We've been asked to build a tracking camera for a large maker of live-production gear, who will sell it under its own label. It's a battery-powered 4K camera for halls, schools and small studios with no operator: it pans, tilts, rolls and zooms by itself to keep a speaker in the picture. Volume is 20,000 a year. They reopen the price every year and expect about 3% off each time, so please aim for a factory cost under 380 dollars.

It should pan 160° each way, tilt from 60° down to 32° up and roll 120° each way, all at 120°/s, with a 4.6 to 23 mm zoom. At the long end the picture mustn't shake or step while it follows someone slowly. I want five hours on battery, and it must also run from USB-C or from the network cable. It stands on a table or a 1/4-20 tripod screw, indoors or out, -10 to 40 °C. Keep the base within 110 x 115 mm including its sockets, the height under 200 mm whichever way the head points, and the mass under 1.2 kg. On a tripod people will shove it by the head, so 60 N sideways must not break anything.

No cables may show above the base. The person being filmed has to see when the camera is on air, and the battery level should be readable from the front. All sockets go on the back: HDMI type A, 75 ohm SDI on BNC (the plug's nut is 14.3 mm), Ethernet with power, two USB-C (plug grips are 12.35 x 6.5 mm), microSD, two 3.5 mm audio jacks and two 2.5 mm serial jacks.

The designer's answer:

**What the picture and the shove ask for**

Two demands shape the machine. The first is steadiness. A 4K picture from a sensor area about 8.5 mm wide, at 23 mm focal length, has pixels of 8.5 / 23 / 3840 rad, or 0.0055°. The second is the 60 N shove. On a table the camera simply tips: 10.5 N of weight x 43 mm / 123 mm is under 4 N at the head. On a tripod it can't tip, so the whole 60 N goes through the bearings, the arm and the base.

**The lens rolls inside the head**

One way to roll is to hang the whole head on a roll drive behind it. Then every shove reaches the roll bearings. These are F6700, rated at 435 N static, and stand 6.6 mm apart. A push at the front rim acts 77 mm from the nearer one, which takes 60 x (77 + 6.6) / 6.6 = 760 N and fails.

So the head is a still shell, 64.4 mm in diameter and 96 mm long, and the zoom block rolls inside it with its sensor and cradle. The bezel stands still too, glued into the shell's front ring, which reaches 1.2 mm ahead of it and meets the hand first. On the zoom block the bezel would let a finger overload the roll bearings at about 35 N. A running gap of 0.8 mm parts it from the lens.

**One arm instead of a yoke**

A yoke would hold the head at both ends and be kinder to the bearings. It would also be about 100 mm wide, against 88 mm from the head's free side to the hub cap, and it needs a second arm and a bore aligned with the first. The price aim decides for one arm, cast in one piece with the turntable.

The head's front corner lies 57.3 mm from the tilt axis. With that axis at 123 mm, the corner passes 65.7 mm above the table, 2 mm over the turntable's crown. Pointing steeply down, the rear corner rises to 180 mm.

**Direct drives**

A small gearbox with 0.1° of backlash would let the picture jump 18 pixels. All three axes therefore have outer-rotor brushless motors with no gears, an encoder on each and a gyro on the rolling cradle. The encoder's noise, about 0.01°, is two pixels, so the gyro has to do the fine steadying.

Reaching 120°/s in 0.1 s means 21 rad/s². With the head at an estimated 0.38 kg:

- Pan: 0.0006 kg m² x 21 = 0.013 N m, against 0.05 rated and 0.10 peak.
- Tilt: 0.0004 x 21 = 0.008 N m, against 0.035 and 0.07. Each millimetre of imbalance adds 0.0037 N m, so brass weights trim the head.
- Roll: about 0.001 N m, against 0.02 and 0.04. This motor is held to less because it shares a closed head with the sensor.

Harness twist and bearing drag come on top. Tilt and roll share one stator size (28 x 4), pan has 35 x 5, and one driver board and one locknut serve all three.

**Keeping the shove off small bearings**

A push on the head's free side acts 71 mm from a plain tilt bearing pair 6.6 mm apart: 60 x (71 + 6.6) / 6.6 = 705 N, too much for 435. So the tilt rotor cup gets a nose that sets the near bearing 8 mm deeper, inside the head's boss. The pair then stands 14.6 mm apart and the load falls to 60 x (63 + 14.6) / 14.6 = 319 N.

The pan pair is two F6800, rated at 840 N and 6.8 mm apart. A push level with the tilt axis gives 60 x (71 + 6.8) / 6.8 = 687 N. At the head's highest point it would be 1,190 N. A larger bearing would cost more and grow the motor. Instead a machined land lies 0.25 mm under the turntable's rim. The rim comes down on it under a hard push, at an estimated 35 N, and takes the rest at about 44 mm radius.

**From the deck to the tripod screw**

The chassis hangs on four M2 x 8 screws, 30 mm apart front to back. A push at the highest point loads each of two screws with 60 x 161 / 30 / 2 = 161 N, or 78 MPa on 2.07 mm². Ribs lead the moment from a central post to those screws. The stainless tripod insert sits in a blind hole, so no tripod screw can reach the battery.

**Wires through the axes**

Slip rings would allow endless turning, but the brief asks for 160° and fast video through a slip ring is dear. The leads pass through 7 mm bores in the shafts and twist. Foam grips hold most of them at the ends of the twisting lengths, and a fixed nylon guide lines the pan shaft's mouth. Stops at 175° in pan, 90° in tilt and 135° in roll protect them.

The bus leads carry the battery's voltage on four-way plugs. The motors and light strip have three ways, the blower two, and the gyro a finer series, so a bus plug can't be pushed into a 5 V or 3.3 V socket.

**Sockets, battery and heat in one base**

Side by side the sockets need 97 mm before any gap, more than the round-cornered base offers. They go on three stacked boards behind a panel 59 mm wide. The BNC hole is 15.2 mm for the nut, and the USB recesses are 12.9 x 7.1 mm.

At a budgeted mean of 6.6 W, five hours takes 33 Wh. A 7.6 V, 5 Ah pack gives 38 Wh. It measures 72 x 58 x 14.7 mm and lies low, with 0.8 mm above and a 1 mm air window below for swelling.

The processor's 3.5 W goes into a finned sink below the tray, and a blower moves air across the base from one side vent to the other. The sink touches nothing of the chassis, so its heat leaves with the air and not by way of the battery's tray.

The on-air light sits in the turntable and so turns with the lens toward the speaker. Four front windows show the battery's charge.

**How the pieces are made**

Milling the housings from solid would sink the price. At 20,000 a year, die-cast A380 pays for its tools, and machining is kept to the motor and bearing seats, the land, the rim above it, the threads and a few holes and grooves. The base shell has 2 mm walls with 1.3° of draft.

Most covers are moulded in PC-ABS or PC. The arm's cover has to be plastic, since the antennas sit behind it. Rotor cups are turned from free-cutting steel, which carries the magnets' flux. Shafts are turned and ground stainless. Zoom block, motors, bearings, battery and blower are bought.

**Building and opening it**

The rolling unit is built first and slides into the head from behind. The head's shaft goes into the hub, the harness is laid in the open arm, and the arm cover slides in. The turntable then drops into the base. Chassis, boards, battery and panel form a core that is screwed in from below, and the gimbal's leads plug in under the main board. The plinth closes it, with its four screws reached through holes in the foot pad. Changing the battery means taking the core out.

**Check against the brief**

- Angles: met; the stops at 175°, 90° and 135° lie outside the 160°, 60° and 120° asked. Speed: met on the torque sums; the harness's drag is to be tested.
- Zoom: met, 4.6 to 23 mm.
- Steady picture at the long end: to be tested.
- Five hours: met by a new pack at the budgeted draw, 38 / 6.6 = 5.8 h; the draw has to be measured, and the pack's life down to 33 Wh worked out; at -10 °C to be tested.
- Base: met, 97.5 x 103.5 mm of 110 x 115. The turning head swings out to 61 mm from the pan axis, beyond the base.
- Height: met, 180 mm at most, under 200. Mass: met, 1.07 kg of 1.2.
- Tripod thread: met.
- 60 N shove: the tilt bearings hold, with 319 N of 435 for a square push and about 375 N for a slanting one on the head's front corner. On a tilt stop, the pin's 60 x 47 / 17.5 = 161 N can bring them within a tenth of the rating; that case is still to be worked out. The rim's share in pan, the rotor cups, the stops, the arm and the chassis are to be tested. The still bezel keeps a finger's push off the roll bearings. A push of 60 N on the bezel, and a finger on the glass or the lens's rim, which still roll and load those bearings, are to be tested. Sideways on the lens's rim, 60 N would give 60 x (69 + 6.6) / 6.6 = 687 N of 435, but the rim lies 2 mm behind the bezel's lip, where a sideways shove hardly reaches it. If the test finds more than 38 N there, the roll bearings must stand farther apart, or the bezel must catch the lens first.
- -10 to 40 °C: to be tested. Charging stops below 0 and above 45 °C, so the pack's warming on a hot day needs a sum. Narrow gaps and shielded bearings keep most dust out of the drives, but the vents are open and there are no rubbing seals, so this is no rain camera. That leaves outdoor use open: it needs seals and covered vents, unless the buyer rules out rain.
- Outside power: met on average from the network, from a 15 V USB source and from a 5 V one of 3 A; missed from a 5 V one of 0.9 A or less. The network supply gives 12 V x 0.8 A = 9.6 W, and the battery covers peaks. Held to 1.2 A, a 5 V USB source would give 6 W, and the battery would slowly drain. So the power board draws up to 3 A where the source offers it, 5 V x 3 A = 15 W, at the cost of a warmer charger; a source of 1.5 A gives 7.5 W, which after the charger's losses is so near the mean draw that it has to be tested, and one of 0.9 A or less still can't keep up. We have yet to ask the buyer whether a 3 A source may be prescribed.
- No cables above the base: met, all run inside. Sockets: met, all ten on the back.
- On-air and battery lights: fitted; their brightness outdoors is to be tested.
- 380 dollars, and 3% less each year: not costed; a priced parts list must come before release. The single arm, castings, shared motor size and common driver board serve it.
- With no brakes, the head goes limp when switched off; whether it needs a parking catch is a question for the buyer.

design.py (build123d, millimetres) builds the pieces and their assembly, and ends with product, the parts list, where each made piece names the folder of its shop programs. Its other words: bodies: what moves as one, the first standing still; joins: how the copies of a body hold; joints: a tree, each at 0 in the pose drawn; holds_by: the pair that keeps a setting, or hand, or load; stops: copies that meet at the end of a range; followers: pushed along until they touch; cables: drawn only; order: each copy with the way it comes from, and how far; show: about six seconds of the product at work; bends: pressed aside as the other moves; yearly: how many are made in a year; spec: the ratings, loads, sizes and flows of such a product; drives: what moves each axis; tools: tool points with their payload; tolerances: datums, sizes and fits that matter, by piece. Part 1 of 3:

FILE: design.py
import functools
import math
from collections import namedtuple

from build123d import *


# ---- Axes
TILT_Z, HEAD_X = 123, -6.5
TILT = 10
PAN_STOP, TILT_STOP, ROLL_STOP, SPEED = 175, 90, 135, 120
ZOOM_STROKE, FOCUS_STROKE = 12, 3

# ---- Base
BASE_W, SIDE_R, CORNER_R = 97.5, 150, 28
SKIRT_Z, DECK_Z, DECK_CHAMFER, SKIRT_CHAMFER = 4.5, 53, 1.2, 0.5
BASE_WALL, BASE_DRAFT, CEILING_Z = 2, 1.3, 48.9
RECESS_R, RECESS_Z = 45.4, 50.7
LAND_RADII, LAND_GAP = (40.8, 43.8), 0.25  # under a shove the turntable's rim comes down on this land and spares the pan bearings
VENT_L, VENT_H, VENT_Z, VENT_CORNER, VENT_BEVEL = 51, 6.4, 13.6, 1.6, 0.6
SLATS, SLAT_PITCH, SLAT_W, SLAT_NOSE, SLAT_SUNK, GRILLE_BACK = 15, 3.2, 1.4, 0.5, 0.6, 3.6
LAMP_Z, LAMP_PITCH, LAMP_W, LAMP_HEIGHTS, LAMP_BEVEL = 14.7, 4.5, 1.5, (2.5, 3.3, 3.3, 2.5), 0.35
LAMP_XS, LAMP_Y = [(k - 1.5) * LAMP_PITCH for k in range(4)], -43.3
PLINTH_Z, PLINTH_TOP, PLINTH_FOOT, PLINTH_WALL = 0.4, 1.6, 3.6, 1.6
PAD_T, PAD_INSET, PAD_HOLE = 1, 6, 4.4
PANEL_W, PANEL_TOP, PANEL_Y, PANEL_T, PANEL_BACK = 59, 48.5, 45, 1.5, 40.5
DEPTH = 103.5  # over the SDI socket
BNC_NUT_HOLE, USB_RECESS, USB_RECESS_DEPTH = 15.2, (12.9, 7.1, 2), 0.7  # for a BNC plug's nut of 14.3 and a USB Type-C plug's grip of 12.35 x 6.5

# ---- Inside the base
CHASSIS_Z, CHASSIS_T, CHASSIS_INSET, CHASSIS_FRONT, CHASSIS_REAR = 17, 1.7, 4.7, -40.2, 39.4
TRAY_Z = CHASSIS_Z + CHASSIS_T
BATTERY, BATTERY_Y, TAPE_T, SWELL, GUARD_T = (72, 58, 14.7), -7.5, 1, 0.8, 0.5  # the pouch may swell by a tenth: half under its guard, half into its tape's window
BATTERY_REAR, GUARD_Z = BATTERY_Y + BATTERY[1] / 2, TRAY_Z + TAPE_T + BATTERY[2] + SWELL
MAIN_Z, MAIN_T, POWER_Z, PORT_Z, PORT_T, THIN_BOARD = 6.4, 1.2, 19.9, 38.7, 1.6, 1.0
BOARD_REAR, BOARD_NECK, SHELF_FRONT = PANEL_Y - PANEL_T - 0.1, 27.3, 24.2
PROCESSOR_AT, PROCESSOR_W, PROCESSOR_H = (20.5, -10), 22, 2.2
GAP_PAD_T, PAD_GAP, SMALL_PAD = 1, 0.75, (7, 5)  # thermal pads are squeezed by a quarter
SINK_TAPE_T, SINK_GAP = 0.5, 0.6  # the sink touches nothing of the chassis, so its heat leaves with the air and not by the battery's tray
SINK_Z, SINK_BASE, SINK_L, SINK_W, FINS, FIN_T = MAIN_Z + MAIN_T + PROCESSOR_H + SINK_TAPE_T, 1.5, 22, 30, 11, 0.9
BLOWER_AT, BLOWER_W, BLOWER_H, BLOWER_EAR, BLOWER_PITCH = (-22.6, -11), 30, 6, 1.2, 24
TRIPOD_Z, TRIPOD_FLANGE, TRIPOD_L, TRIPOD_POST = 1.8, (16, 1.6), 7, 13.4
TRIPOD_ROOT, DUCT_W, BEAM_T, BEAM_DRAFT, GUSSET_X = (9.1, 4), 34.4, 1.7, 1.5, 4  # the radius and height of the cone at the post's root
BEAM_ZS, BEAM_RADII, RAIL_X, RAIL_Z, SPINE_W = (9.8, 12), (12, 36), 37.6, 14.7, 12  # the cross beams' edges rise between these radii
PLINTH_SEAT, PLINTH_FLOOR = 4.1, 1.3
BUTTON_X, BUTTON_D, BUTTON_FLANGE, BUTTON_PROUD, BUTTON_FREE = 7, 5, 1.2, 0.9, 0.3  # it runs free before it meets the plunger
SWITCH_Y, SWITCH_AXIS, SWITCH_TRAVEL = 40.2, 1.8, 0.25
BUTTON_STROKE = BUTTON_FREE + SWITCH_TRAVEL

# ---- Turntable, arm and hub
TABLE_R, TABLE_Z, RIM_Z, CROWN_Z = 44.8, 51.5, 61, 63.7
TABLE_WALL, DOME_WALL = 3, 1.8
SLOT_L, SLOT_H, SLOT_Z, SLOT_DEPTH, WINDOW_SUNK, WINDOW_CROWN = 59, 5.2, 56.8, 1.8, 0.65, 0.4
SLIT_L, SLIT_H, DIFFUSER_T, STRIP_LAMPS = 54, 2.4, 1.1, 40
ARM_W, ARM_X, ARM_BEVEL, ARM_FOOT_R, ARM_BLEND_R, ARM_NECK_R = 37, 30.3, 1.5, 4.5, 20, 1.4
ARM_LIP = 0.7  # the blend under the hub ends in a blunt lip
ARM_WALL, CHANNEL_Z, HARNESS_SLOT, DOME_SLOT = 2, 75, 7, 10
BOSS_X, HUB_GAP, HUB_L, HUB_R, HUB_BLEND = 28.8, 0.4, 16.5, 19.8, 4
MARK_AT, MARK_W, MARK_DEPTH, MARK_ANGLE = 12.8, 1.6, 0.3, 53
CAP_R, CAP_GAP, CAP_TOP, CAP_CHAMFER, CAP_FACE_R, DISC_D, DISC_T = HUB_R - 0.1, 0.25, 20.6, 3, 16.6, 29.6, 1
CAP_FLOOR, CAP_SEAT, HUB_BORE_R = 18.2, 17.8, 17.5
COVER_Z, COVER_T, COVER_R = 53.3, 1.2, 30  # under the turntable

# ---- Head: z runs forward along the optical axis from the tilt axis
HEAD_R, HEAD_FRONT, HEAD_REAR, FLARE_R = 32.2, 47.5, -48.8, 25
SHELL_FRONT, SHELL_REAR, ACCENT_T, RIM_T = 35.2, -46.2, 1.1, 1
REAR_FACE_R, REAR_WALL, REAR_RIM = 26.5, 1.5, 0.8
MOUTH_R, BORE_DRAFT, LEDGE_R, LUG_T, SPIGOT_L = 30.5, 1.2, 30, 5, 4
SNAP_R, SNAP_AT, SNAP_W, HOOK_T, HOOK_XS, SKIRT_L = 30.9, -40.6, 2.5, 1.15, (17, 23), 2
BARB_PRELOAD, CRUSH, PRY_NOTCH, PRY_Y = 0.1, 0.04, (6, 0.8), -15
BEZEL_RIM_Z, BEZEL_KNEE, BEZEL_LIP_Z, BEZEL_GROOVES = 46.3, (24.7, 42), 41.3, 13
BEZEL_STEP = 0.5  # down from the grooves to the smooth ring
BEZEL_GAP, BEZEL_SEAT = 0.8, 3  # the running gap round the lens; the height of the bezel's shoulder in the front ring
BARREL_R, BARREL_FRONT, GLASS_R, GLASS_APEX = 23, 39.3, 20.4, 44.5
MASK_STEPS = ((20, 15.8, 36), (17.5, 10.6, 32))  # radius, half height, floor
BODY_R, BORE_R, BARREL_REAR, SCREW_Y, ROD_X = 14.5, 11, -13, 18.6, 8.8
ZOOM_AT, FOCUS_AT, CARRIER_T = 19, -4, 4
SENSOR_W, SENSOR_GAP, SENSOR_SCREW, SENSOR_PAD = 28, 2.2, 10.6, (-11.1, 9.8)
CRADLE_Z, CRADLE_T, CRADLE_BOSS, LEG_R = -26, 2, 4, 19
INERTIAL, INERTIAL_R, INERTIAL_SCREW = (9, 25), 15.2, 10
WEIGHT_D, WEIGHT_T, BALANCE_BORE_R, BALANCE_T = 8, 4, 25.6, 3.4

# ---- Direct drives: heights count from the face that the rotor cup is screwed to
Bearing = namedtuple("Bearing", "name d width flange_d flange_t inner_d")
F6700, F6800 = Bearing("F6700ZZ", 15, 4, 16.5, 0.8, 11.6), Bearing("F6800ZZ", 19, 5, 21, 1, 12.6)  # static ratings of 435 and 840 N
# The cup's floor; the nose that sinks the near bearing behind the seat; the radius of the cup's screws; the height of the driver board's posts
Motor = namedtuple("Motor", "stator stack bearing floor nose screw_r lift")
SMALL, LARGE = Motor(28, 4, F6700, 1, 0, 11.5, 2), Motor(35, 5, F6800, 1.5, 0, 13.5, 2.5)
DEEP = SMALL._replace(nose=8, screw_r=12.3)  # the head overhangs the tilt drive, whose bearings so stand 14.6 apart
AIR_GAP, MAGNET_T, CUP_WALL, NOSE_WALL, NOSE_GAP, PILOT_D, PILOT_L = 0.25, 1.05, 0.9, 0.8, 0.4, 15, 2.5
STACK_GAP, COIL_H, WEB_T, TUBE_WALL, GLUE = 3.2, 1.2, 1.5, 1.5, 0.04
BEARING_BORE, BEARING_GAP, BEARING_PRESS, FLANGE_ROOM = 10, 0.5, 0.01, 0.2  # a light press, with retaining compound
SHAFT_BORE, SHAFT_SEAT, SHAFT_PRESS, SHAFT_SLIP, COLLAR_D, COLLAR_T = 7, 11, 0.03, 0.01, 12.5, 0.6
NUT_THREAD, NUT_PITCH, NUT_RELIEF, PILOT_SLIP = 9, 0.5, (4.15, 1.1), 0.04  # the relief's radius and width
WAVE_T, WAVE_D, NUT_D, NUT_FLANGE, NUT_SEAT, NUT_SLOT, RING_D, RING_T = 0.5, 12, 13, 1.2, 10.6, (1.5, 0.8), 14, 1.5
ROTOR_ANGLES = (60, 180, 300)
DRIVER_R, DRIVER_HOLE, DRIVER_SCREW_R, NOTCH_R = 16.5, 15, 12.7, 12.5
SLEEVE_D, SLEEVE_BORE, SLEEVE_L, SLEEVE_LIP, SLEEVE_SLIT = 6.4, 5.1, 6, 1, 1.5  # the fixed harness guide in the pan shaft
SHIELD_R, SHIELD_T, SHIELD_GAP, EAR_W = 7.5, 0.8, 0.3, 4.8
PIN_D, PIN_L, PIN_WALL = 2, 10, 0.4
PAN_PIN, TILT_PIN, ROLL_PIN = (27, 90), (17.5, 150), (19, 240)  # radius, angle
PAN_PIN_TOP, TILT_PIN_OUT, ROLL_PIN_OUT, GROOVE_PLAY, LUG_L = 54.7, 2.5, 4, 0.3, 7.5
BULKHEAD_RIM, BULKHEAD_SCREW_R, BULKHEAD_ANGLES = 3, 26.8, (90, 210, 330)

# ---- Shop sizes
SCREW_D, TAP_DRILL, TAP_DEPTH, DRILL_DEPTH, CLEAR_D, CORED_D, BOARD_HOLE, POST_D = 2, 1.6, 4.7, 5.4, 2.4, 2.6, 2.2, 4.8
STOCK, DRAFT, LEAD_IN, PLAY, SUNK = 0.3, 2.5, 0.3, 0.1, 0.04  # a blend ends sunk into the face that it runs out on
UP, DOWN = (0, 0, 1), (0, 0, -1)
STANDING = (Align.CENTER, Align.CENTER, Align.MIN)
CUT = Mode.SUBTRACT


def lean(degrees):
    return math.tan(math.radians(degrees))


def polar(radius, degrees):
    return radius * math.cos(math.radians(degrees)), radius * math.sin(math.radians(degrees))


def pair(x, y):
    return [(-x, y), (x, y)]


def mirrored(side):
    return side + [(-x, y) for x, y in reversed(side)]


def seats(points, z, way=UP, on=Plane.XY):
    """A plane at each point, its z looking out of the work."""
    return [Plane(on.location * Plane((x, y, z), x_dir=(1, 0, 0), z_dir=way).location) for x, y in points]


def stack_at(motor):
    return motor.floor + STACK_GAP


def bearing_at(motor):
    return motor.floor - motor.nose + BEARING_GAP


def bearing_seat(motor):
    return motor.bearing.d - BEARING_PRESS


def flange_seat_r(motor):
    return motor.bearing.flange_d / 2 + FLANGE_ROOM


def tube_r(motor):
    return motor.bearing.d / 2 + TUBE_WALL


def tube_tip(motor):
    return bearing_at(motor) + motor.bearing.flange_t


def pilot_r(motor):
    """A cup with a nose is centred by that, the others by their hub."""
    return tube_r(motor) + NOSE_GAP + NOSE_WALL if motor.nose else PILOT_D / 2


def hub_end(motor):
    return -motor.nose - PILOT_L


def rotor_points(motor):
    return [polar(motor.screw_r, angle) for angle in ROTOR_ANGLES]


def web_at(motor):
    return stack_at(motor) + motor.stack + COIL_H + 0.4


def web_back(motor):
    return web_at(motor) + WEB_T


def tube_waist(motor):
    """Where the two cores of a stator's tube meet."""
    return (tube_tip(motor) - STOCK + web_back(motor)) / 2


def nut_at(motor):
    return web_back(motor) + motor.bearing.flange_t + WAVE_T


def shaft_end(motor):
    return nut_at(motor) + NUT_FLANGE + RING_T


def driver_at(motor):
    return web_back(motor) + motor.lift


def magnet_r(motor):
    return motor.stator / 2 + AIR_GAP + MAGNET_T


def cup_r(motor):
    return magnet_r(motor) + CUP_WALL


# ---- Where the drives sit: z runs from the rotor's seat toward the driver board
PAN_SEAT = Plane((0, 0, 56.5), x_dir=(1, 0, 0), z_dir=DOWN)
HUB_SEAT = Plane((BOSS_X, 0, TILT_Z), x_dir=(0, 1, 0), z_dir=(1, 0, 0))
BOSS_SEAT = Plane((BOSS_X - HEAD_X, 0, 0), x_dir=(0, 0, -1), z_dir=(1, 0, 0))
ROLL_SEAT = Plane((0, 0, CRADLE_Z), x_dir=(0, -1, 0), z_dir=DOWN)
LEDGE_Z = CRADLE_Z - web_back(SMALL) + BULKHEAD_RIM
SENSOR_Z = BARREL_REAR - SENSOR_GAP

# ---- Screw patterns
DRIVER_POINTS = pair(DRIVER_SCREW_R, 0)
BULKHEAD_POINTS = [polar(BULKHEAD_SCREW_R, a) for a in BULKHEAD_ANGLES]
LEG_POINTS = [polar(LEG_R, a) for a in ROTOR_ANGLES]
SENSOR_POINTS = [(SENSOR_SCREW, SENSOR_SCREW), (-SENSOR_SCREW, -SENSOR_SCREW)]
INERTIAL_HOLES = [(0, side * INERTIAL_SCREW) for side in (-1, 1)]
INERTIAL_POINTS = [(INERTIAL_R, y) for _, y in INERTIAL_HOLES]
COVER_POINTS = [polar(36, a) for a in (60, 180, 300)]
CHASSIS_POINTS = pair(40.5, -15) + pair(40.5, 15)
PLINTH_POINTS = pair(34.5, -30) + pair(34.5, 30)
MAIN_POINTS = pair(26.3, -34) + pair(20, 20.5)
POWER_POINTS, POWER_PADS = pair(26.3, 28), pair(24.9, 34.9)
PORT_POINTS = pair(33.5, 26) + pair(30.4, 36.3)  # the rear pair stands abreast of the SDI and network sockets
GUARD_POINTS = pair(39.2, -22.5) + pair(39.2, 21.3)
BLOWER_POINTS = [(BLOWER_AT[0] - BLOWER_PITCH / 2, BLOWER_AT[1] + side * BLOWER_PITCH / 2) for side in (-1, 1)]
CHASSIS_TAPS_BELOW = seats(PLINTH_POINTS, PLINTH_SEAT, DOWN) + seats(MAIN_POINTS, MAIN_Z + MAIN_T, DOWN) + seats(BLOWER_POINTS, CHASSIS_Z - BLOWER_H + BLOWER_EAR, DOWN)
CHASSIS_TAPS_ABOVE = seats(POWER_POINTS, POWER_Z) + seats(PORT_POINTS, PORT_Z) + seats(GUARD_POINTS, GUARD_Z)
POWER_PAD_SEATS = [Plane((x, y, POWER_Z - PAD_GAP), x_dir=(0, 1, 0), z_dir=UP) for x, y in POWER_PADS]

# ---- Sockets: width, depth, height; each stands with the middle of its mouth on its board and looks toward -y
SOCKETS = {"Wire socket": (6.6, 4.5, 1.55), "Power socket": (18.8, 6.2, 2), "Battery socket": (11.3, 6.2, 2), "Flex socket": (13.2, 5.7, 2), "Lens socket": (9.2, 5.7, 2),
           "Camera socket": (8, 4, 1.5), "Antenna socket": (2.6, 2.6, 2.2), "HDMI socket": (15, 11, 6.2), "USB socket": (8.94, 7.35, 3.26), "USB 3 socket": (8.94, 10.45, 3.26),
           "Card socket": (12, 14.5, 1.7), "Network socket": (16, 21.7, 13.5), "SDI socket": (14.4, 11, 14), "Audio jack": (6, 12, 6), "Serial jack": (5, 9, 5),
           "Two-way socket": (4.2, 4.5, 1.55), "Three-way socket": (5.4, 4.5, 1.55), "Gyro socket": (5.4, 2.7, 1.75)}
SDI_AXIS, AUDIO_AXIS, SERIAL_AXIS, BNC_D, JACK_PITCH = 7, 3.5, 3, 9.6, 11
POWER_LINK_X, PORT_LINK_X = -10, 29
PORT_Y = PANEL_Y - PANEL_T
Socket = namedtuple("Socket", "kind x y turn below", defaults=(False,))
# All that comes down from the gimbal plugs in under the main board, in plain view until the plinth goes on
MAIN_SOCKETS = {"J1": Socket("Power socket", POWER_LINK_X, 16, 180), "J2": Socket("HDMI socket", -17, PORT_Y + 1, 180), "J3": Socket("USB 3 socket", 0, PORT_Y + 1.2, 180),
                "J4": Socket("Card socket", 15.5, PORT_Y + 1.2, 180), "J5": Socket("Camera socket", 14.5, -28, 0, True), "J6": Socket("Flex socket", PORT_LINK_X, 15.6, 180),
                "J7": Socket("Two-way socket", -26.5, 10.5, 0), "J8": Socket("Antenna socket", 22, -26.5, 0, True), "J9": Socket("Antenna socket", 28, -26, 0, True),
                **{f"J{10 + k}": Socket(kind, -5 - 8 * k, -21, 0, True) for k, kind in enumerate(["Three-way socket"] + 3 * ["Wire socket"])}}
POWER_SOCKETS = {"J1": Socket("USB socket", -7, PORT_Y + 1.2, 180), "J2": Socket("Battery socket", 15.5, 31.4, -90), "J3": Socket("Wire socket", -17.5, 29.5, 0),
                 "J4": Socket("Power socket", POWER_LINK_X, 28, 0, True)}
PORT_SOCKETS = {"J1": Socket("Network socket", -19, PORT_Y + 1.2, 180, True), "J2": Socket("SDI socket", 19.5, PORT_Y, 180, True),
                "J3": Socket("Audio jack", -JACK_PITCH / 2, PORT_Y, 180, True), "J4": Socket("Audio jack", JACK_PITCH / 2, PORT_Y, 180, True),
                "J5": Socket("Serial jack", -JACK_PITCH, PORT_Y, 180), "J6": Socket("Serial jack", 0, PORT_Y, 180),
                "J7": Socket("Flex socket", PORT_LINK_X, 15, 180, True), "J8": Socket("Wire socket", -26.5, 3, 180, True)}
DRIVER_SOCKETS = {"J1": Socket("Wire socket", -7.4, -8.9, 55), "J2": Socket("Wire socket", -2.2, 11.9, -90), "J3": Socket("Three-way socket", 7.4, -8.9, -55)}
SENSOR_SOCKETS = {"J1": Socket("Camera socket", 0, 7.5, 0, True), "J2": Socket("Wire socket", 0, -8, 180, True), "J3": Socket("Gyro socket", 9.4, -11.6, 0, True),
                  "J4": Socket("Lens socket", -13.4, -1.3, -90, True)}
INERTIAL_SOCKETS = {"J1": Socket("Gyro socket", 0, 4, 180)}


def socket_place(socket, thickness):
    """A socket's place on its board, whose underside is z = 0."""
    return Pos(socket.x, socket.y, 0 if socket.below else thickness) * Rot(0, 0, socket.turn) * Rot(0, 180 * socket.below, 0)


# ======== Features that many pieces share

def turned(points, on=Plane.XY, mode=Mode.ADD):
    """Revolves an outline of (radius, height) about the plane's z."""
    with BuildSketch(Plane(on.location * Plane.XZ.location)) as outline:
        Polygon(*points, align=None)
    revolve(outline.sketch, Axis(on.origin, on.z_dir), mode=mode)


def ring(inner, outer, low, high, on=Plane.XY, mode=Mode.ADD):
    turned([(inner, low), (outer, low), (outer, high), (inner, high)], on, mode)


def block(xs, ys, zs, on=Plane.XY, mode=Mode.ADD):
    with Locations(on.location * Pos(*(sum(span) / 2 for span in (xs, ys, zs)))):
        Box(*(abs(span[1] - span[0]) for span in (xs, ys, zs)), mode=mode)


def rib(size, seat, length, draft=DRAFT, mode=Mode.ADD):
    """A drafted bar of the given size at its tip, which lies on the seat."""
    grown = 2 * length * lean(draft)
    with BuildSketch(seat.offset(-length)) as root:
        Rectangle(size[0] + grown, size[1] + grown)
    extrude(root.sketch, length, taper=draft, mode=mode)


def post(seat, length, d=POST_D, draft=DRAFT, mode=Mode.ADD):
    turned([(0, 0), (d / 2, 0), (d / 2 + length * lean(draft), -length), (0, -length)], seat, mode)


def tapped(places, through=0):
    """M2 holes: blind with the drill's point, or through so much metal."""
    point = TAP_DRILL / 2 / lean(70)
    blind = [(SCREW_D / 2, -TAP_DEPTH), (TAP_DRILL / 2, -TAP_DEPTH), (TAP_DRILL / 2, -DRILL_DEPTH), (0, -DRILL_DEPTH - point)]
    for seat in places:
        turned([(0, 0), (SCREW_D / 2, 0), *([(SCREW_D / 2, -through), (0, -through)] if through else blind)], seat, CUT)


def holes(points, d, low, high, on=Plane.XY):
    for seat in seats(points, 0, on=on):
        ring(0, d / 2, low, high, seat, CUT)


def sector(inner, outer, middle, half, on):
    with BuildSketch(on) as face:
        with BuildLine():
            for radius in (inner, outer):
                CenterArc((0, 0), radius, middle - half, 2 * half)
            for angle in (middle - half, middle + half):
                Line(polar(inner, angle), polar(outer, angle))
        make_face()
    return face.sketch


def arc_slot(radius, width, middle, half, on):
    with BuildSketch(on) as face:
        with BuildLine(mode=Mode.PRIVATE) as path:
            CenterArc((0, 0), radius, middle - half, 2 * half)
        SlotArc(path.edge(), width)
    return face.sketch


def plan(inset, z):
    """The base's outline, drawn in by the inset: four bulging sides and round corners."""
    with BuildSketch(Plane.XY.offset(z)) as outline:
        Rectangle(2 * BASE_W, 2 * BASE_W)
        for side in PolarLocations(BASE_W / 2 - SIDE_R, 4).local_locations:
            with Locations(side):
                Circle(SIDE_R - inset, mode=Mode.INTERSECT)
        fillet(outline.vertices(), CORNER_R - inset)
    return outline.sketch


@functools.cache
def tapered_plan(inset, low, high, draft=0):
    """A solid of that outline, which narrows from the first height toward the second."""
    with BuildPart() as solid:
        loft([plan(inset, low), plan(inset + (high - low) * lean(draft), high)], ruled=True)
    return solid.part


@functools.cache
def base_room(gap=0, low=SKIRT_Z):
    """The drafted room inside the base shell."""
    with BuildPart() as room:
        add(tapered_plan(BASE_WALL + gap + (low - SKIRT_Z) * lean(BASE_DRAFT), low, CEILING_Z, BASE_DRAFT))
        fillet(room.edges().group_by(Axis.Z)[-1], 0.8)
    return room.part


def blend(section, back):
    """A solid about x that leaves a circle square and runs out on a curved face.

    For each way round, the section gives both radii and the x of the circle, the knee and the foot.
    """
    def point(angle, t):
        along, across = polar(1, angle)
        inner, outer, top, knee, foot = section(across)
        radius = inner + (outer - inner) * min(t, 1) ** 2
        return Vector((1 - t) ** 2 * top + 2 * t * (1 - t) * knee + t * t * foot if t <= 1 else back, radius * across, radius * along)

    rings = [Wire([Edge.make_spline([point(a, t) for a in range(0, 360, 10)], periodic=True, parameters=list(range(37)))]) for t in (0, 0.2, 0.4, 0.6, 0.8, 1, 2)]
    return Solid(Shell([*Shell.make_loft(rings[:-1]).faces(), *Shell.make_loft(rings[-2:], ruled=True).faces(), Face(rings[0]), Face(rings[-1])])).fix()


def stator_tube(motor, on):
    """As cast: the tube for stator and bearings on its web, and two posts for the driver board."""
    tip, root, back, outer, inner = tube_tip(motor) - STOCK, web_at(motor), web_back(motor), tube_r(motor) + STOCK, motor.bearing.d / 2 - STOCK
    waist, pad = tube_waist(motor), flange_seat_r(motor)
    turned([(0, tip), (outer, tip), (outer + (root - tip) * lean(DRAFT), root), (pad, back), (pad - STOCK, back + STOCK), (0, back + STOCK)], on)
    turned([(0, tip), (inner, tip), (inner - (waist - tip) * lean(DRAFT), waist), (inner, back + STOCK), (0, back + STOCK)], on, CUT)
    for seat in seats(DRIVER_POINTS, driver_at(motor), on=on):
        post(seat, motor.lift)


def stator_seats(motor, on):
    """Machined: one bore for both bearings, their flange faces, the stator's seat and the board's threads."""
    tip, back, bore, outer, shoulder, pad = tube_tip(motor), web_back(motor), bearing_seat(motor) / 2, tube_r(motor), stack_at(motor) + motor.stack, flange_seat_r(motor)
    turned([(0, tip - 1), (outer + 1.2, tip - 1), (outer + 1.2, shoulder), (outer, shoulder), (outer, tip + LEAD_IN), (outer - LEAD_IN, tip), (bore + LEAD_IN, tip), (bore, tip + LEAD_IN),
            (bore, back - LEAD_IN), (bore + LEAD_IN, back), (pad, back), (pad, driver_at(motor)), (0, driver_at(motor))], on, CUT)
    tapped(seats(DRIVER_POINTS, driver_at(motor), on=on), motor.lift + WEB_T)


def rotor_seat(motor, on, radius, depth):
    """Machined: the face and the pilot bore for a rotor cup."""
    bore = pilot_r(motor)
    turned([(0, 1), (radius, 1), (radius, 0), (bore + LEAD_IN, 0), (bore, -LEAD_IN), (bore, -depth), (0, -depth)], on, CUT)


def cored_pilot(motor, on, depth):
    turned([(0, 1), (pilot_r(motor) - STOCK, 1), (pilot_r(motor) - STOCK - (depth + 1) * lean(DRAFT), -depth), (0, -depth)], on, CUT)


# ======== Base

WELL_R = cup_r(LARGE) + 0.7
LAND_Z = TABLE_Z - LAND_GAP
LEAD_SLOT, LEAD_SLOT_OFF = (8, 3.6), 4.4  # the motor's plug passes here, so far out from the tube
GRIP, GRIP_SLOT, GRIP_OFF = (10.8, 13, 4, 3), (0.5, 3), 1.8  # with its corner; the slot's width and its end past the middle
BASE_GRIPS, GRIP_TAB = pair(16, -29), (8, 1.5, 5)  # where the harness leaves each grip, and the tab that the grip is stuck to


def lead_slot(motor, on):
    with BuildSketch(on.offset(web_at(motor))) as slot:
        with Locations((0, -tube_r(motor) - LEAD_SLOT_OFF)):
            SlotOverall(*LEAD_SLOT)
    extrude(slot.sketch, WEB_T, mode=CUT)


def vent_window(gap=0):
    with BuildSketch(Plane.YZ) as window:
        with Locations((0, VENT_Z)):
            RectangleRounded(VENT_L - 2 * gap, VENT_H - 2 * gap, VENT_CORNER - gap)
    return window.sketch


def lamp_windows(gap=0, depth=3):
    with BuildSketch(Plane.XZ.offset(BASE_W / 2 - depth)) as windows:
        for x, height in zip(LAMP_XS, LAMP_HEIGHTS):
            with Locations((x, LAMP_Z)):
                SlotOverall(height - 2 * gap, LAMP_W - 2 * gap, rotation=90)
    return windows.sketch


@functools.cache
def base_shell_casting():
    floor, under = PAN_SEAT.origin.Z - web_at(LARGE), PAN_SEAT.origin.Z - web_back(LARGE)
    with BuildPart() as shell:
        extrude(plan(0, SKIRT_Z), DECK_Z - SKIRT_Z, dir=UP)
        chamfer(shell.edges().group_by(Axis.Z)[-1], DECK_CHAMFER)
        chamfer(shell.edges().group_by(Axis.Z)[0], SKIRT_CHAMFER)
        extrude(vent_window(), BASE_W, both=True, mode=CUT)
        vent_edges = shell.edges().filter_by_position(Axis.Z, VENT_Z - VENT_H / 2 - PLAY, VENT_Z + VENT_H / 2 + PLAY)
        chamfer([edge for edge in vent_edges if abs(edge.center().X) > BASE_W / 4 and edge.bounding_box().size.Z < VENT_H and not edge.is_interior], VENT_BEVEL)
        add(base_room(), mode=CUT)
        extrude(lamp_windows(), 4, mode=CUT)
        extrude(lamp_windows(-LAMP_BEVEL, 0), -LAMP_BEVEL - PLAY, taper=45, mode=CUT)
        block((-PANEL_W / 2, PANEL_W / 2), (PANEL_Y - 5, BASE_W), (0, PANEL_TOP), mode=CUT)  # notch for the port panel
        # Motor well in the turntable's recess
        post(seats([(0, 0)], under, DOWN)[0], CEILING_Z - under, 2 * (WELL_R + 1.7), 3)
        turned([(0, floor), (WELL_R, floor), (WELL_R + (RECESS_Z - floor) * lean(3.5), RECESS_Z), (RECESS_R - 0.2, RECESS_Z), (RECESS_R, DECK_Z), (0, DECK_Z)], mode=CUT)
        turned([(LAND_RADII[0] - PLAY, RECESS_Z), (LAND_RADII[1] + PLAY, RECESS_Z), (LAND_RADII[1], LAND_Z + STOCK), (LAND_RADII[0], LAND_Z + STOCK)])
        stator_tube(LARGE, PAN_SEAT)
        lead_slot(LARGE, PAN_SEAT)
        # Posts for the chassis and the stop pin, and tabs for the harness grips
        for seat in seats([(x - GRIP_OFF, y - GRIP_TAB[1] / 2 - PLAY) for x, y in BASE_GRIPS], CEILING_Z - GRIP_TAB[2], DOWN):
            rib(GRIP_TAB[:2], seat, GRIP_TAB[2], 1.5)
        for seat in seats(CHASSIS_POINTS, TRAY_Z, DOWN):
            post(seat, CEILING_Z - TRAY_Z, POST_D - 0.2, 1)
            rib((4.6, 1.6), Plane(seat.origin + (math.copysign(3.4, seat.origin.X), 0, 1), x_dir=(1, 0, 0), z_dir=DOWN), CEILING_Z - TRAY_Z - 1, 1)
        post(seats([polar(*PAN_PIN)], PAN_PIN_TOP - PIN_L, DOWN)[0], CEILING_Z - PAN_PIN_TOP + PIN_L, 5.5)
    return shell.part


def make_base_shell():
    with BuildPart() as shell:
        add(base_shell_casting())
        stator_seats(LARGE, PAN_SEAT)
        ring(LAND_RADII[0] - 1, LAND_RADII[1] + 1, LAND_Z, DECK_Z, mode=CUT)
        tapped(seats(CHASSIS_POINTS, TRAY_Z, DOWN))
        holes([polar(*PAN_PIN)], PIN_D, PAN_PIN_TOP - PIN_L, RECESS_Z)
    return shell.part


def make_plinth():
    top, floor, lip = SKIRT_Z - PLAY, PAD_T + PLINTH_WALL, BASE_WALL + 0.2
    with BuildPart() as plinth:
        loft([plan(PLINTH_FOOT, PLINTH_Z), plan(PLINTH_TOP, top)], ruled=True)
        add(tapered_plan(lip, top, top + 1.5, 3))  # centres it in the shell
        loft([plan(lip + 2.2, floor), plan(lip + 1.3, top), plan(lip + 1.2, top + 1.5)], ruled=True, mode=CUT)
        block((-PANEL_W / 2 - 3, PANEL_W / 2 + 3), (PANEL_Y - 7, BASE_W), (top, top + 2), mode=CUT)
        add(tapered_plan(PAD_INSET - 0.3, 0, PAD_T), mode=CUT)
        for seat in seats(PLINTH_POINTS, PLINTH_SEAT):  # screw pockets
            post(seat, PLINTH_SEAT - floor, 7)
            turned([(0, 0), (CLEAR_D / 2, 0), (CLEAR_D / 2, -PLINTH_FLOOR), (2.3, -PLINTH_FLOOR), (2.4, -PLINTH_SEAT), (0, -PLINTH_SEAT)], seat, CUT)
        ring(0, TRIPOD_FLANGE[0] / 2 + 0.3, 0, floor, mode=CUT)
    return plinth.part


def make_foot_pad():
    with BuildPart() as pad:
        extrude(plan(PAD_INSET, 0), PAD_T, dir=UP)
        ring(0, TRIPOD_FLANGE[0] / 2 + 1, 0, PAD_T, mode=CUT)
        holes(PLINTH_POINTS, PAD_HOLE, 0, PAD_T)  # the plinth's screws come out through these
    return pad.part


TRIPOD_THREAD, INSERT_THREAD, SPANNER_HOLES = (6.35, 1.27), (10, 1), (pair(6.3, 0), 1.5)  # 1/4-20 UNC to ISO 1222 inside, M10x1 outside
INSERT_RELIEF = (4.3, 2)  # radius, width


def make_tripod_insert():
    bore, outer, flange, low, (root, relief) = TRIPOD_THREAD[0] / 2, INSERT_THREAD[0] / 2, TRIPOD_FLANGE[0] / 2, -TRIPOD_FLANGE[1], INSERT_RELIEF
    with BuildPart() as insert:
        turned([(bore, low), (flange, low), (flange, 0), (root, 0), (root, relief), (outer, relief), (outer, TRIPOD_L - outer + root), (root, TRIPOD_L), (bore, TRIPOD_L)])
        holes(*SPANNER_HOLES, low, 0)
    return insert.part


GRILLE_TOP = TRAY_Z - PLAY  # its flange passes under the chassis posts


def make_vent_grille():
    flange_y, flange_z = VENT_L / 2 + 2.5, GRILLE_TOP - VENT_Z
    with BuildPart() as slats:
        with BuildSketch(Plane.YZ):
            with Locations((0, VENT_Z)), GridLocations(SLAT_PITCH, 1, SLATS, 1):
                Rectangle(SLAT_W, VENT_H - 2 * PLAY)
        extrude(amount=BASE_W)
        extrude(plan(SLAT_SUNK, 0), DECK_Z, dir=UP, mode=Mode.INTERSECT)
        fillet(slats.edges().filter_by(Axis.Z).filter_by_position(Axis.X, 1, BASE_W), SLAT_NOSE)
    with BuildPart() as grille:
        block((0, BASE_W), (-flange_y, flange_y), (VENT_Z - flange_z, VENT_Z + flange_z))  # bonding flange
        add(base_room(GLUE), mode=Mode.INTERSECT)
        extrude(vent_window(PLAY), BASE_W, mode=CUT)
        add(slats.part)
        add(tapered_plan(GRILLE_BACK, 0, DECK_Z), mode=CUT)
    return grille.part


GUIDE_BACK, GUIDE_FOOT = -45, MAIN_Z + MAIN_T + 1.4


def make_light_guide():
    with BuildPart() as posts:
        extrude(lamp_windows(PLAY), 4)
        add(tapered_plan(0.2, 0, DECK_Z), mode=Mode.INTERSECT)
    with BuildPart() as guide:
        block((-9.5, 9.5), (-BASE_W / 2, GUIDE_BACK), (GUIDE_FOOT, LAMP_Z + 3))
        add(base_room(GLUE), mode=Mode.INTERSECT)
        add(posts.part)
        for x in LAMP_XS:  # a prism turns each lamp's light forward
            with BuildSketch(Plane.YZ.offset(x)):
                Polygon((GUIDE_BACK, GUIDE_FOOT), (GUIDE_BACK + 3, GUIDE_FOOT), (GUIDE_BACK + 3, LAMP_Z - 1.5), (GUIDE_BACK, LAMP_Z + 1.5), align=None)
            extrude(amount=1, both=True)
    return guide.part


def port_middles():
    """Each socket in the panel, and the middle of its mouth in x and z."""
    axes = {"SDI socket": SDI_AXIS, "Audio jack": AUDIO_AXIS, "Serial jack": SERIAL_AXIS}
    for sockets, z, thickness in ((MAIN_SOCKETS, MAIN_Z, MAIN_T), (POWER_SOCKETS, POWER_Z, THIN_BOARD), (PORT_SOCKETS, PORT_Z, PORT_T)):
        for socket in (s for s in sockets.values() if s.y >= PORT_Y):
            axis = axes.get(socket.kind, SOCKETS[socket.kind][2] / 2)
            yield socket.kind, (socket.x, z - axis if socket.below else z + thickness + axis)


PANEL_FACE = Plane.XZ.offset(-PANEL_Y)


def port_openings():
    round_ones = {"SDI socket": BNC_NUT_HOLE, "Audio jack": 5.4, "Serial jack": 4.4}
    with BuildSketch(PANEL_FACE) as openings:
        for kind, middle in port_middles():
            width, _, height = SOCKETS[kind]
            room, corner = {"USB socket": (0.5, 1.6), "USB 3 socket": (0.5, 1.6), "Card socket": (1, 0.6)}.get(kind, (0.5, 0.3))
            with Locations(middle):
                Circle(round_ones[kind] / 2) if kind in round_ones else RectangleRounded(width + room, height + room, corner)
        with Locations((BUTTON_X, POWER_Z + THIN_BOARD + SWITCH_AXIS)):
            Circle(BUTTON_D / 2 + 0.15)
    return openings.sketch


def make_port_panel():
    half, low, high, side, front = PANEL_W / 2 - PLAY, SKIRT_Z, PANEL_TOP - PLAY, 1.35, PANEL_BACK
    middle, depth = (low + high) / 2, BASE_W / 2 - front
    shrink = 2 * depth * lean(1)

    def facing(y, way):
        return Plane((0, y, middle), x_dir=(1, 0, 0), z_dir=(0, way, 0))

    with BuildPart() as flanges:  # they lie behind the shell's wall
        for way in (-1, 1):
            block((way * (half - 0.5), way * (half + 1.4)), (front, PANEL_Y), (low + 0.2, 24))
        add(base_room(0.15, 0), mode=Mode.INTERSECT)
    with BuildPart() as panel:
        rib((2 * half - shrink, high - low - shrink), facing(BASE_W / 2, 1), depth, 1)
        add(tapered_plan(PLAY, 0, DECK_Z), mode=Mode.INTERSECT)
        rib((PANEL_W + 1, high - low - 2 * side), facing(PANEL_Y, -1), depth, 1, CUT)
        rib((2 * (half - side), high - low - 2 * side), facing(PORT_Y, 1), PORT_Y - front, 1, CUT)
        add(flanges.part)
        # The rim gives way to the HDMI and USB plugs' grips and a finger at the card, and above to the serial plugs' grips
        block((MAIN_SOCKETS["J2"].x - 11, MAIN_SOCKETS["J4"].x + 10), (PANEL_Y, BASE_W), (0, low + 2), mode=CUT)
        block((PORT_SOCKETS["J5"].x - JACK_PITCH / 2, PORT_SOCKETS["J6"].x + JACK_PITCH / 2), (PANEL_Y, BASE_W), (high - 2, DECK_Z), mode=CUT)
        extrude(port_openings(), PANEL_T, mode=CUT)
        with BuildSketch(PANEL_FACE):  # the USB mouths stand 0.4 proud of these
            with Locations([middle for kind, middle in port_middles() if kind.startswith("USB")]):
                RectangleRounded(*USB_RECESS)
        extrude(amount=USB_RECESS_DEPTH, mode=CUT)
    return panel.part


def make_power_button():
    stem, top = BUTTON_D / 2, PANEL_T + BUTTON_PROUD
    with BuildPart() as button:
        turned([(0, -BUTTON_FLANGE), (stem + 1, -BUTTON_FLANGE), (stem + 1, 0), (stem, 0), (stem, top - 0.3), (stem - 0.3, top), (0, top)])
    return button.part


TRIPOD_TAP, TRIPOD_DRILL = TRIPOD_L + 1.6, TRIPOD_L + 5


def tripod_frame():
    """The tripod post with the ribs that lead its moment to the four screws: a spine, three cross beams and two rails.

    Two of the beams are the air duct's walls; spine and rails stay shallow, since the air passes under them.
    """
    front, middle, rear = PROCESSOR_AT[1] - DUCT_W / 2, PROCESSOR_AT[1] + DUCT_W / 2, CHASSIS_POINTS[-1][1]
    (deep, shallow), (root_r, root_h) = BEAM_ZS, TRIPOD_ROOT

    def bar(xs, ys, z, draft=BEAM_DRAFT):
        rib((xs[1] - xs[0], ys[1] - ys[0]), seats([(sum(xs) / 2, sum(ys) / 2)], z, DOWN)[0], CHASSIS_Z - z, draft)

    with BuildPart() as frame:
        for y, z in ((front, shallow - 0.4), (middle, deep), (rear, deep + 0.6)):
            bar((-RAIL_X, RAIL_X), (y - BEAM_T / 2, y + BEAM_T / 2), z)
        for x in (-GUSSET_X, GUSSET_X):
            bar((x - BEAM_T, x + BEAM_T), (0, middle), deep)
            bar((x - BEAM_T / 2, x + BEAM_T / 2), (middle, rear), deep + 0.6)
        turned([(BEAM_RADII[0], 0), (BEAM_RADII[0], deep), (BEAM_RADII[1], shallow), (BASE_W, shallow), (BASE_W, 0)], mode=CUT)
        bar((-SPINE_W / 2, SPINE_W / 2), (front, 0), RAIL_Z, 20)
        with BuildSketch(Plane.XY.offset(CHASSIS_Z)):
            add(plan(CHASSIS_INSET + 0.3, 0))
            with Locations((0, (front + rear) / 2 + 1)):
                Rectangle(BASE_W, rear - front + 5, mode=Mode.INTERSECT)
            Rectangle(2 * RAIL_X - 1, BASE_W, mode=CUT)
        extrude(amount=RAIL_Z - CHASSIS_Z, taper=DRAFT)
        post(seats([(0, 0)], TRIPOD_Z, DOWN)[0], CHASSIS_Z - TRIPOD_Z, TRIPOD_POST, 1.5)
        turned([(0, CHASSIS_Z - root_h), (TRIPOD_POST / 2 - 0.3, CHASSIS_Z - root_h), (root_r, CHASSIS_Z), (0, CHASSIS_Z)])
    return frame.part

@functools.cache
def chassis_casting():
    """Battery tray above, air duct and tripod post below."""
    (length, width, _), bore = BATTERY, (INSERT_THREAD[0] - INSERT_THREAD[1]) / 2
    rear, fence = BATTERY_REAR, 4
    with BuildPart() as chassis:
        add(tapered_plan(CHASSIS_INSET, CHASSIS_Z, TRAY_Z))
        block((-BASE_W, BASE_W), (-BASE_W, CHASSIS_FRONT), (CHASSIS_Z, TRAY_Z), mode=CUT)
        block((-BASE_W, BASE_W), (CHASSIS_REAR, BASE_W), (CHASSIS_Z, TRAY_Z), mode=CUT)
        with BuildSketch(Plane.XY.offset(CHASSIS_Z)):  # ways for the cables
            with Locations((0, rear + 22.5)):
                RectangleRounded(44, 40, 2)
            with Locations((POWER_LINK_X, rear + 4.5)):
                RectangleRounded(15, 10, 2)
            with Locations((PORT_LINK_X, rear + 0.5)):
                SlotOverall(13, 2.2)
        extrude(amount=CHASSIS_T, mode=CUT)
        for seat in CHASSIS_TAPS_BELOW:
            post(seat, CHASSIS_Z - seat.origin.Z, POST_D - 0.2, 1.5)
        for seat in CHASSIS_TAPS_ABOVE:
            post(seat, seat.origin.Z - TRAY_Z, POST_D, 1.2)
        for seat in seats(POWER_POINTS, POWER_Z - DRILL_DEPTH - 1.3, DOWN):
            post(seat, CHASSIS_Z - seat.origin.Z)
        for seat in seats(pair(length / 2 + 2, -3), TRAY_Z + fence):
            rib((1.3, 14), seat, fence)
        for seat in seats(pair(14, BATTERY_Y - width / 2 - 2), TRAY_Z + fence):
            rib((8, 1.3), seat, fence)
        add(tripod_frame())
        turned([(0, TRIPOD_Z), (bore - 0.2, TRIPOD_Z), (bore - 0.9, CHASSIS_Z), (0, CHASSIS_Z)], mode=CUT)  # blind, so that no tripod screw reaches the battery
        for seat in POWER_PAD_SEATS:  # these take the charger's heat
            rib(SMALL_PAD, seat, seat.origin.Z - TRAY_Z)
        for seat in seats(CHASSIS_POINTS, TRAY_Z):
            post(seat, TRAY_Z - RAIL_Z, CLEAR_D, 1.5, CUT)
    return chassis.part


def make_chassis():
    bore = (INSERT_THREAD[0] - INSERT_THREAD[1]) / 2
    with BuildPart() as chassis:
        add(chassis_casting())
        tapped(CHASSIS_TAPS_BELOW + CHASSIS_TAPS_ABOVE)
        ring(0, INSERT_THREAD[0] / 2, TRIPOD_Z, TRIPOD_Z + TRIPOD_TAP, mode=CUT)
        turned([(0, 0), (bore, 0), (bore, TRIPOD_DRILL), (0, TRIPOD_DRILL + bore / lean(70))], Plane.XY.offset(TRIPOD_Z), CUT)
    return chassis.part


def sink_outline():
    """The extrusion's section, in y and z."""
    top, pitch, points = CHASSIS_Z - SINK_Z - SINK_GAP, (SINK_W - FIN_T) / (FINS - 1), []
    for k in range(FINS):
        y = (FINS - 1) / 2 * pitch - k * pitch
        points += [(y + FIN_T / 2, SINK_BASE), (y + FIN_T / 2, top), (y - FIN_T / 2, top), (y - FIN_T / 2, SINK_BASE)]
    return [(-SINK_W / 2, 0), (SINK_W / 2, 0), *points[1:-1]]


def make_heat_sink():
    with BuildPart() as sink:
        with BuildSketch(Plane.YZ):
            Polygon(*sink_outline(), align=None)
        extrude(amount=SINK_L / 2, both=True)
    return sink.part


def plate(length, width, height, corner=0.0, window=None):
    with BuildPart() as flat:
        with BuildSketch():
            RectangleRounded(length, width, corner) if corner else Rectangle(length, width)
            if window:
                RectangleRounded(*window, 1, mode=CUT)
        extrude(amount=height)
    return flat.part


TAPE, TAPE_WINDOW, SINK_TAPE = BATTERY[:2], (60, 46), (PROCESSOR_W - 1, PROCESSOR_W - 1)
GASKET_T, GASKET, GASKET_WINDOW = 3, (19, 18), (13, 12)
BUTTON_FOAM, BUTTON_FOAM_T = (2.2, BUTTON_D + 2), 2.5
SHAFT_GRIP = (SHAFT_BORE + 0.6, 3, 1.5)  # with its slot, which the bore squeezes to 0.9


def make_battery_tape():
    """It holds the pouch by its edges, with still air between it and the tray."""
    return plate(*TAPE, TAPE_T, 3, TAPE_WINDOW)


def guard_outline():
    """The pouch's plan, with an ear at each screw."""
    (x, front), (_, rear), half, nose, ear = GUARD_POINTS[1], GUARD_POINTS[3], BATTERY[0] / 2 + 0.8, BATTERY_REAR - BATTERY[1] - 1, 2.9
    return mirrored([(half - 6, nose), (x + ear, front - ear), (x + ear, front + ear), (half, front + ear), (half, rear - ear), (x + ear, rear - ear), (x + ear, rear + ear),
                     (half, rear + ear), (half - ear, BATTERY_REAR - 0.5)])


GUARD_CORNER = 1


def make_battery_guard():
    """It keeps the harness and the turning pan shaft off the pouch."""
    with BuildPart() as guard:
        with BuildSketch() as shape:
            Polygon(*guard_outline(), align=None)
            fillet(shape.vertices(), GUARD_CORNER)
        extrude(amount=GUARD_T, dir=UP)
        holes(GUARD_POINTS, CLEAR_D, 0, GUARD_T)
    return guard.part


def make_thermal_pad():
    """Adhesive on both faces, it bonds the heat sink to the processor."""
    return plate(*SINK_TAPE, SINK_TAPE_T, 1)


def make_small_thermal_pad():
    """Two lie under the power board, one behind the sensor board."""
    return plate(*SMALL_PAD, GAP_PAD_T, 1)


def make_button_foam():
    """It holds the button out against the panel."""
    with BuildPart() as foam:
        ring(BUTTON_FOAM[0] / 2, BUTTON_FOAM[1] / 2, 0, BUTTON_FOAM_T)
    return foam.part


def make_harness_grip():
    """Its slot pinches the harness, so that only the lengths in the shafts twist."""
    width, end = GRIP_SLOT
    with BuildPart() as grip:
        add(plate(*GRIP))
        block((GRIP_OFF - width / 2, GRIP_OFF + width / 2), (-end, GRIP[1]), (0, GRIP[2]), mode=CUT)
    return grip.part


def make_shaft_grip():
    """Pushed down the roll shaft, it pinches the harness ahead of the sensor board's plugs."""
    d, thickness, width = SHAFT_GRIP
    with BuildPart() as grip:
        ring(0, d / 2, 0, thickness)
        block((-width / 2, width / 2), (-d, width), (0, thickness), mode=CUT)
    return grip.part


def make_battery():
    with BuildPart() as pack:
        Box(*BATTERY, align=STANDING)
        fillet(pack.edges().filter_by(Axis.Z), 3)
        fillet(pack.edges().group_by(Axis.Z)[-1], 1.5)
    return pack.part


def make_blower():
    """It draws air from below and blows toward +x."""
    half, wall = BLOWER_W / 2, 0.7
    with BuildPart() as blower:
        ring(0, half - 0.9, 0, BLOWER_H)
        block((0, half), (0.9 - half, 5), (0, BLOWER_H))
        for y in (-BLOWER_PITCH / 2, BLOWER_PITCH / 2):
            block((-half, -6), (y - 3, y + 3), (0, BLOWER_EAR))
        holes([(-BLOWER_PITCH / 2, y) for y in (-BLOWER_PITCH / 2, BLOWER_PITCH / 2)], CLEAR_D, 0, BLOWER_EAR)
        ring(0, half - 0.9 - wall, wall, BLOWER_H - wall, mode=CUT)
        block((0, half), (0.9 + wall - half, 5 - wall), (wall, BLOWER_H - wall), mode=CUT)
        ring(0, 9.5, 0, wall, mode=CUT)
        ring(0, 5.5, 1.2, BLOWER_H - wall)
        for blade in PolarLocations(0, 15).local_locations:
            block((5, 11.5), (-0.25, 0.25), (1.5, BLOWER_H - 1.4), Plane(blade))
    return blower.part


# ======== Turntable and arm

DOME_R = (TABLE_R ** 2 + (CROWN_Z - RIM_Z) ** 2) / (2 * (CROWN_Z - RIM_Z))
TABLE_BORE = TABLE_R - TABLE_WALL
ARM_FACE = ARM_X + ARM_BEVEL


def dome(drop, radius, low, draft=0):
    """A disc with the turntable's crown, lowered by the drop."""
    edge = radius - (RIM_Z - low) * lean(draft)
    rim = CROWN_Z - drop - DOME_R + math.sqrt(DOME_R ** 2 - edge ** 2)
    with BuildPart() as disc:
        with BuildSketch(Plane.XZ):
            with BuildLine():
                Polyline((0, CROWN_Z - drop), (0, low), (radius, low), (edge, rim))
                TangentArc((0, CROWN_Z - drop), (edge, rim), tangent=(1, 0))
            make_face()
        revolve(axis=Axis.Z)
    return disc.part


def light_slot(length, height):
    with BuildSketch(Plane.XZ) as slot:
        with Locations((0, SLOT_Z)):
            SlotOverall(length, height)
    return slot.sketch


def bent_strip(face, inner, outer):
    """What lies in front of the face between two radii round the pan axis."""
    with BuildPart() as strip:
        extrude(face, BASE_W)
        ring(inner, outer, TABLE_Z, CROWN_Z, mode=Mode.INTERSECT)
    return strip.part


def hub_blend():
    """The arm's curved back sweeps up into the hub."""
    def section(across):
        inner, outer = HUB_R - SUNK, HUB_R + HUB_BLEND
        knee, foot = (math.sqrt(TABLE_R ** 2 - (radius * across) ** 2) - SUNK for radius in (inner, outer))
        return inner, outer, BOSS_X + HUB_L - PLAY, knee, foot

    return blend(section, ARM_FACE).translate((0, 0, TILT_Z))


@functools.cache
def arm_skin():
    half = ARM_W / 2
    drop = math.sqrt((HUB_R - SUNK + ARM_BLEND_R) ** 2 - (half + ARM_BLEND_R) ** 2)
    share = (HUB_R - SUNK) / (HUB_R - SUNK + ARM_BLEND_R)
    with BuildPart() as envelope:
        turned([(0, TABLE_Z), (TABLE_R - LEAD_IN, TABLE_Z), (TABLE_R, TABLE_Z + LEAD_IN), (TABLE_R, TILT_Z), (0, TILT_Z)], Plane.XY.rotated((0, 0, 180)))
        add(hub_blend())
    with BuildPart() as arm:
        add(dome(0, 1.5 * TABLE_R, TABLE_Z).rotate(Axis.Z, 180))
        with BuildSketch(Plane.XY.offset(TABLE_Z)):
            Polygon((ARM_X, ARM_BEVEL - half), (ARM_FACE, -half), (TABLE_R + 3, -half), (TABLE_R + 3, half), (ARM_FACE, half), (ARM_X, half - ARM_BEVEL), align=None)
        extrude(amount=TILT_Z - drop - TABLE_Z)
        fillet(arm.edges().filter_by_position(Axis.Z, RIM_Z - 2, CROWN_Z).filter_by(lambda e: ARM_X - 1 < e.center().X < TABLE_R + 4 and abs(e.center().Y) < half + 1), ARM_FOOT_R)
        block((ARM_X - 1, ARM_FACE), (-ARM_W, ARM_W), (CHANNEL_Z, TILT_Z), mode=CUT)  # room for the arm cover
        with BuildSketch(Plane.YZ.offset(ARM_FACE)):  # the arm flows into the hub
            with BuildLine():
                foot, top = (half, TILT_Z - drop), ((half + ARM_BLEND_R) * share, TILT_Z - drop * share)
                Polyline((0, top[1]), top)
                TangentArc(foot, top, tangent=(0, 1))
                Polyline(foot, (0, foot[1]))
                mirror(about=Plane.YZ)
            make_face()
        extrude(amount=TABLE_R + 3 - ARM_FACE, dir=(1, 0, 0))
        add(envelope.part, mode=Mode.INTERSECT)
        ring(0, HUB_R, HUB_GAP, HUB_L, HUB_SEAT)
    return arm.part


@functools.cache
def arm_channel():
    """The harness channel, open toward the head, and its slot into the hub."""
    with BuildPart() as channel:
        for x in (BOSS_X, TABLE_R):
            shrink = (x - BOSS_X) * lean(DRAFT)
            half, slot, shoulder = ARM_W / 2 - ARM_WALL - shrink, HARNESS_SLOT / 2 + 0.7 - shrink, TILT_Z - HUB_R - 1.5 - shrink
            with BuildSketch(Plane.YZ.offset(x)):
                Polygon(*mirrored([(half, CHANNEL_Z - 1), (half, shoulder + 7), (half / 2, shoulder + 1), (slot, shoulder), (slot, TILT_Z - NOTCH_R + 0.9 - shrink)]), align=None)
        loft(ruled=True)
        ring(0, TABLE_R - ARM_WALL, CHANNEL_Z, TILT_Z, Plane.XY.rotated((0, 0, 180)), Mode.INTERSECT)
    return channel.part


@functools.cache
def table_room():
    """The hollow under the turntable, which reaches up into the arm's foot."""
    with BuildPart() as room:
        with BuildSketch(Plane.XY.offset(TABLE_Z)):
            with Locations((ARM_FACE + 10, 0)):
                Rectangle(20, ARM_W - 2 * ARM_WALL)
        extrude(amount=CHANNEL_Z - TABLE_Z, taper=DRAFT)
        add(dome(DOME_WALL, TABLE_R, TABLE_Z).rotate(Axis.Z, 180))
        turned([(0, TABLE_Z), (TABLE_BORE, TABLE_Z), (TABLE_BORE - (CHANNEL_Z - TABLE_Z) * lean(DRAFT), CHANNEL_Z), (0, CHANNEL_Z)], Plane.XY.rotated((0, 0, 180)), Mode.INTERSECT)
    return room.part


@functools.cache
def turntable_casting():
    web, back, inner = web_at(DEEP), web_back(DEEP), cup_r(DEEP) + 0.4
    seat_z, rib_z = PAN_SEAT.origin.Z - STOCK, SLOT_Z + 1.4
    with BuildPart() as mark:
        block((-HUB_R, HUB_R), (polar(HUB_R, MARK_ANGLE)[0], HUB_R + 1), (MARK_AT, MARK_AT + MARK_W), HUB_SEAT)
        ring(0, HUB_R - MARK_DEPTH, 0, HUB_L, HUB_SEAT, CUT)
    with BuildPart() as frame:  # rotor boss, ribs, cover posts and stop lug under the dome
        post(seats([(0, 0)], seat_z, DOWN)[0], CROWN_Z - seat_z, PILOT_D + 4)
        for seat in seats(rotor_points(LARGE), STOCK, on=PAN_SEAT):
            post(seat, CROWN_Z - seat_z, POST_D + 0.4)
        for seat in seats(COVER_POINTS, COVER_Z + COVER_T, DOWN):
            post(seat, CROWN_Z - COVER_Z)
        for angle in ROTOR_ANGLES:
            for size, radius, z in (((30, 1.4), 27, rib_z), ((4, 2.4), LARGE.screw_r - 3, seat_z)):
                rib(size, Plane((*polar(radius, angle), z), x_dir=(*polar(1, angle), 0), z_dir=DOWN), CROWN_Z - z)
        lug = PAN_PIN[0] * math.sin(math.radians(180 - PAN_STOP)) - PIN_D / 2 - 2 * lean(DRAFT)
        rib((2 * lug, LUG_L), seats([polar(COVER_R - 1 - LUG_L / 2, PAN_PIN[1] + 180)], PAN_PIN_TOP - 2.2, DOWN)[0], CROWN_Z - TABLE_Z)
        cored_pilot(LARGE, PAN_SEAT, 10)
        rib((10, DOME_SLOT), seats([(7, 0)], CROWN_Z)[0], CROWN_Z - seat_z, mode=CUT)
        add(dome(DOME_WALL / 2, TABLE_R - 1, TABLE_Z), mode=Mode.INTERSECT)
    with BuildPart() as table:
        add(arm_skin())
        add(table_room(), mode=CUT)
        add(frame.part)
        turned([(TABLE_BORE, TABLE_Z), (TABLE_R - LEAD_IN, TABLE_Z), (TABLE_R - LEAD_IN - STOCK, TABLE_Z - STOCK), (TABLE_BORE + PLAY, TABLE_Z - STOCK)], Plane.XY.rotated((0, 0, 180)))  # stock on the rim
        add(bent_strip(light_slot(SLOT_L, SLOT_H), TABLE_R - SLOT_DEPTH, TABLE_R + 1), mode=CUT)
        add(bent_strip(light_slot(SLIT_L, SLIT_H), TABLE_BORE - 0.7, TABLE_R), mode=CUT)
        add(mark.part, mode=CUT)
        # Rooms for motor and driver board, and the stop groove
        turned([(0, 0), (inner + web * lean(DRAFT), 0), (inner, web), (0, web)], HUB_SEAT, CUT)
        turned([(0, back), (HUB_BORE_R - (HUB_L - back) * lean(4), back), (HUB_BORE_R, HUB_L), (0, HUB_L)], HUB_SEAT, CUT)
        stator_tube(DEEP, HUB_SEAT)
        extrude(arc_slot(TILT_PIN[0], PIN_D + 2 * GROOVE_PLAY, TILT_PIN[1], TILT_STOP - math.degrees(GROOVE_PLAY / TILT_PIN[0]), HUB_SEAT), TILT_PIN_OUT + 0.4, dir=HUB_SEAT.z_dir, mode=CUT)
        add(arm_channel(), mode=CUT)
    return table.part


TABLE_PILOT = PILOT_L + COLLAR_T + 0.4


def make_turntable():
    with BuildPart() as table:
        add(turntable_casting())
        stator_seats(DEEP, HUB_SEAT)
        rotor_seat(LARGE, PAN_SEAT, LARGE.screw_r + POST_D, TABLE_PILOT)
        ring(0, TABLE_R, TABLE_Z - 1, TABLE_Z, mode=CUT)
        tapped(seats(rotor_points(LARGE), 0, on=PAN_SEAT) + seats(COVER_POINTS, COVER_Z + COVER_T, DOWN))
    return table.part
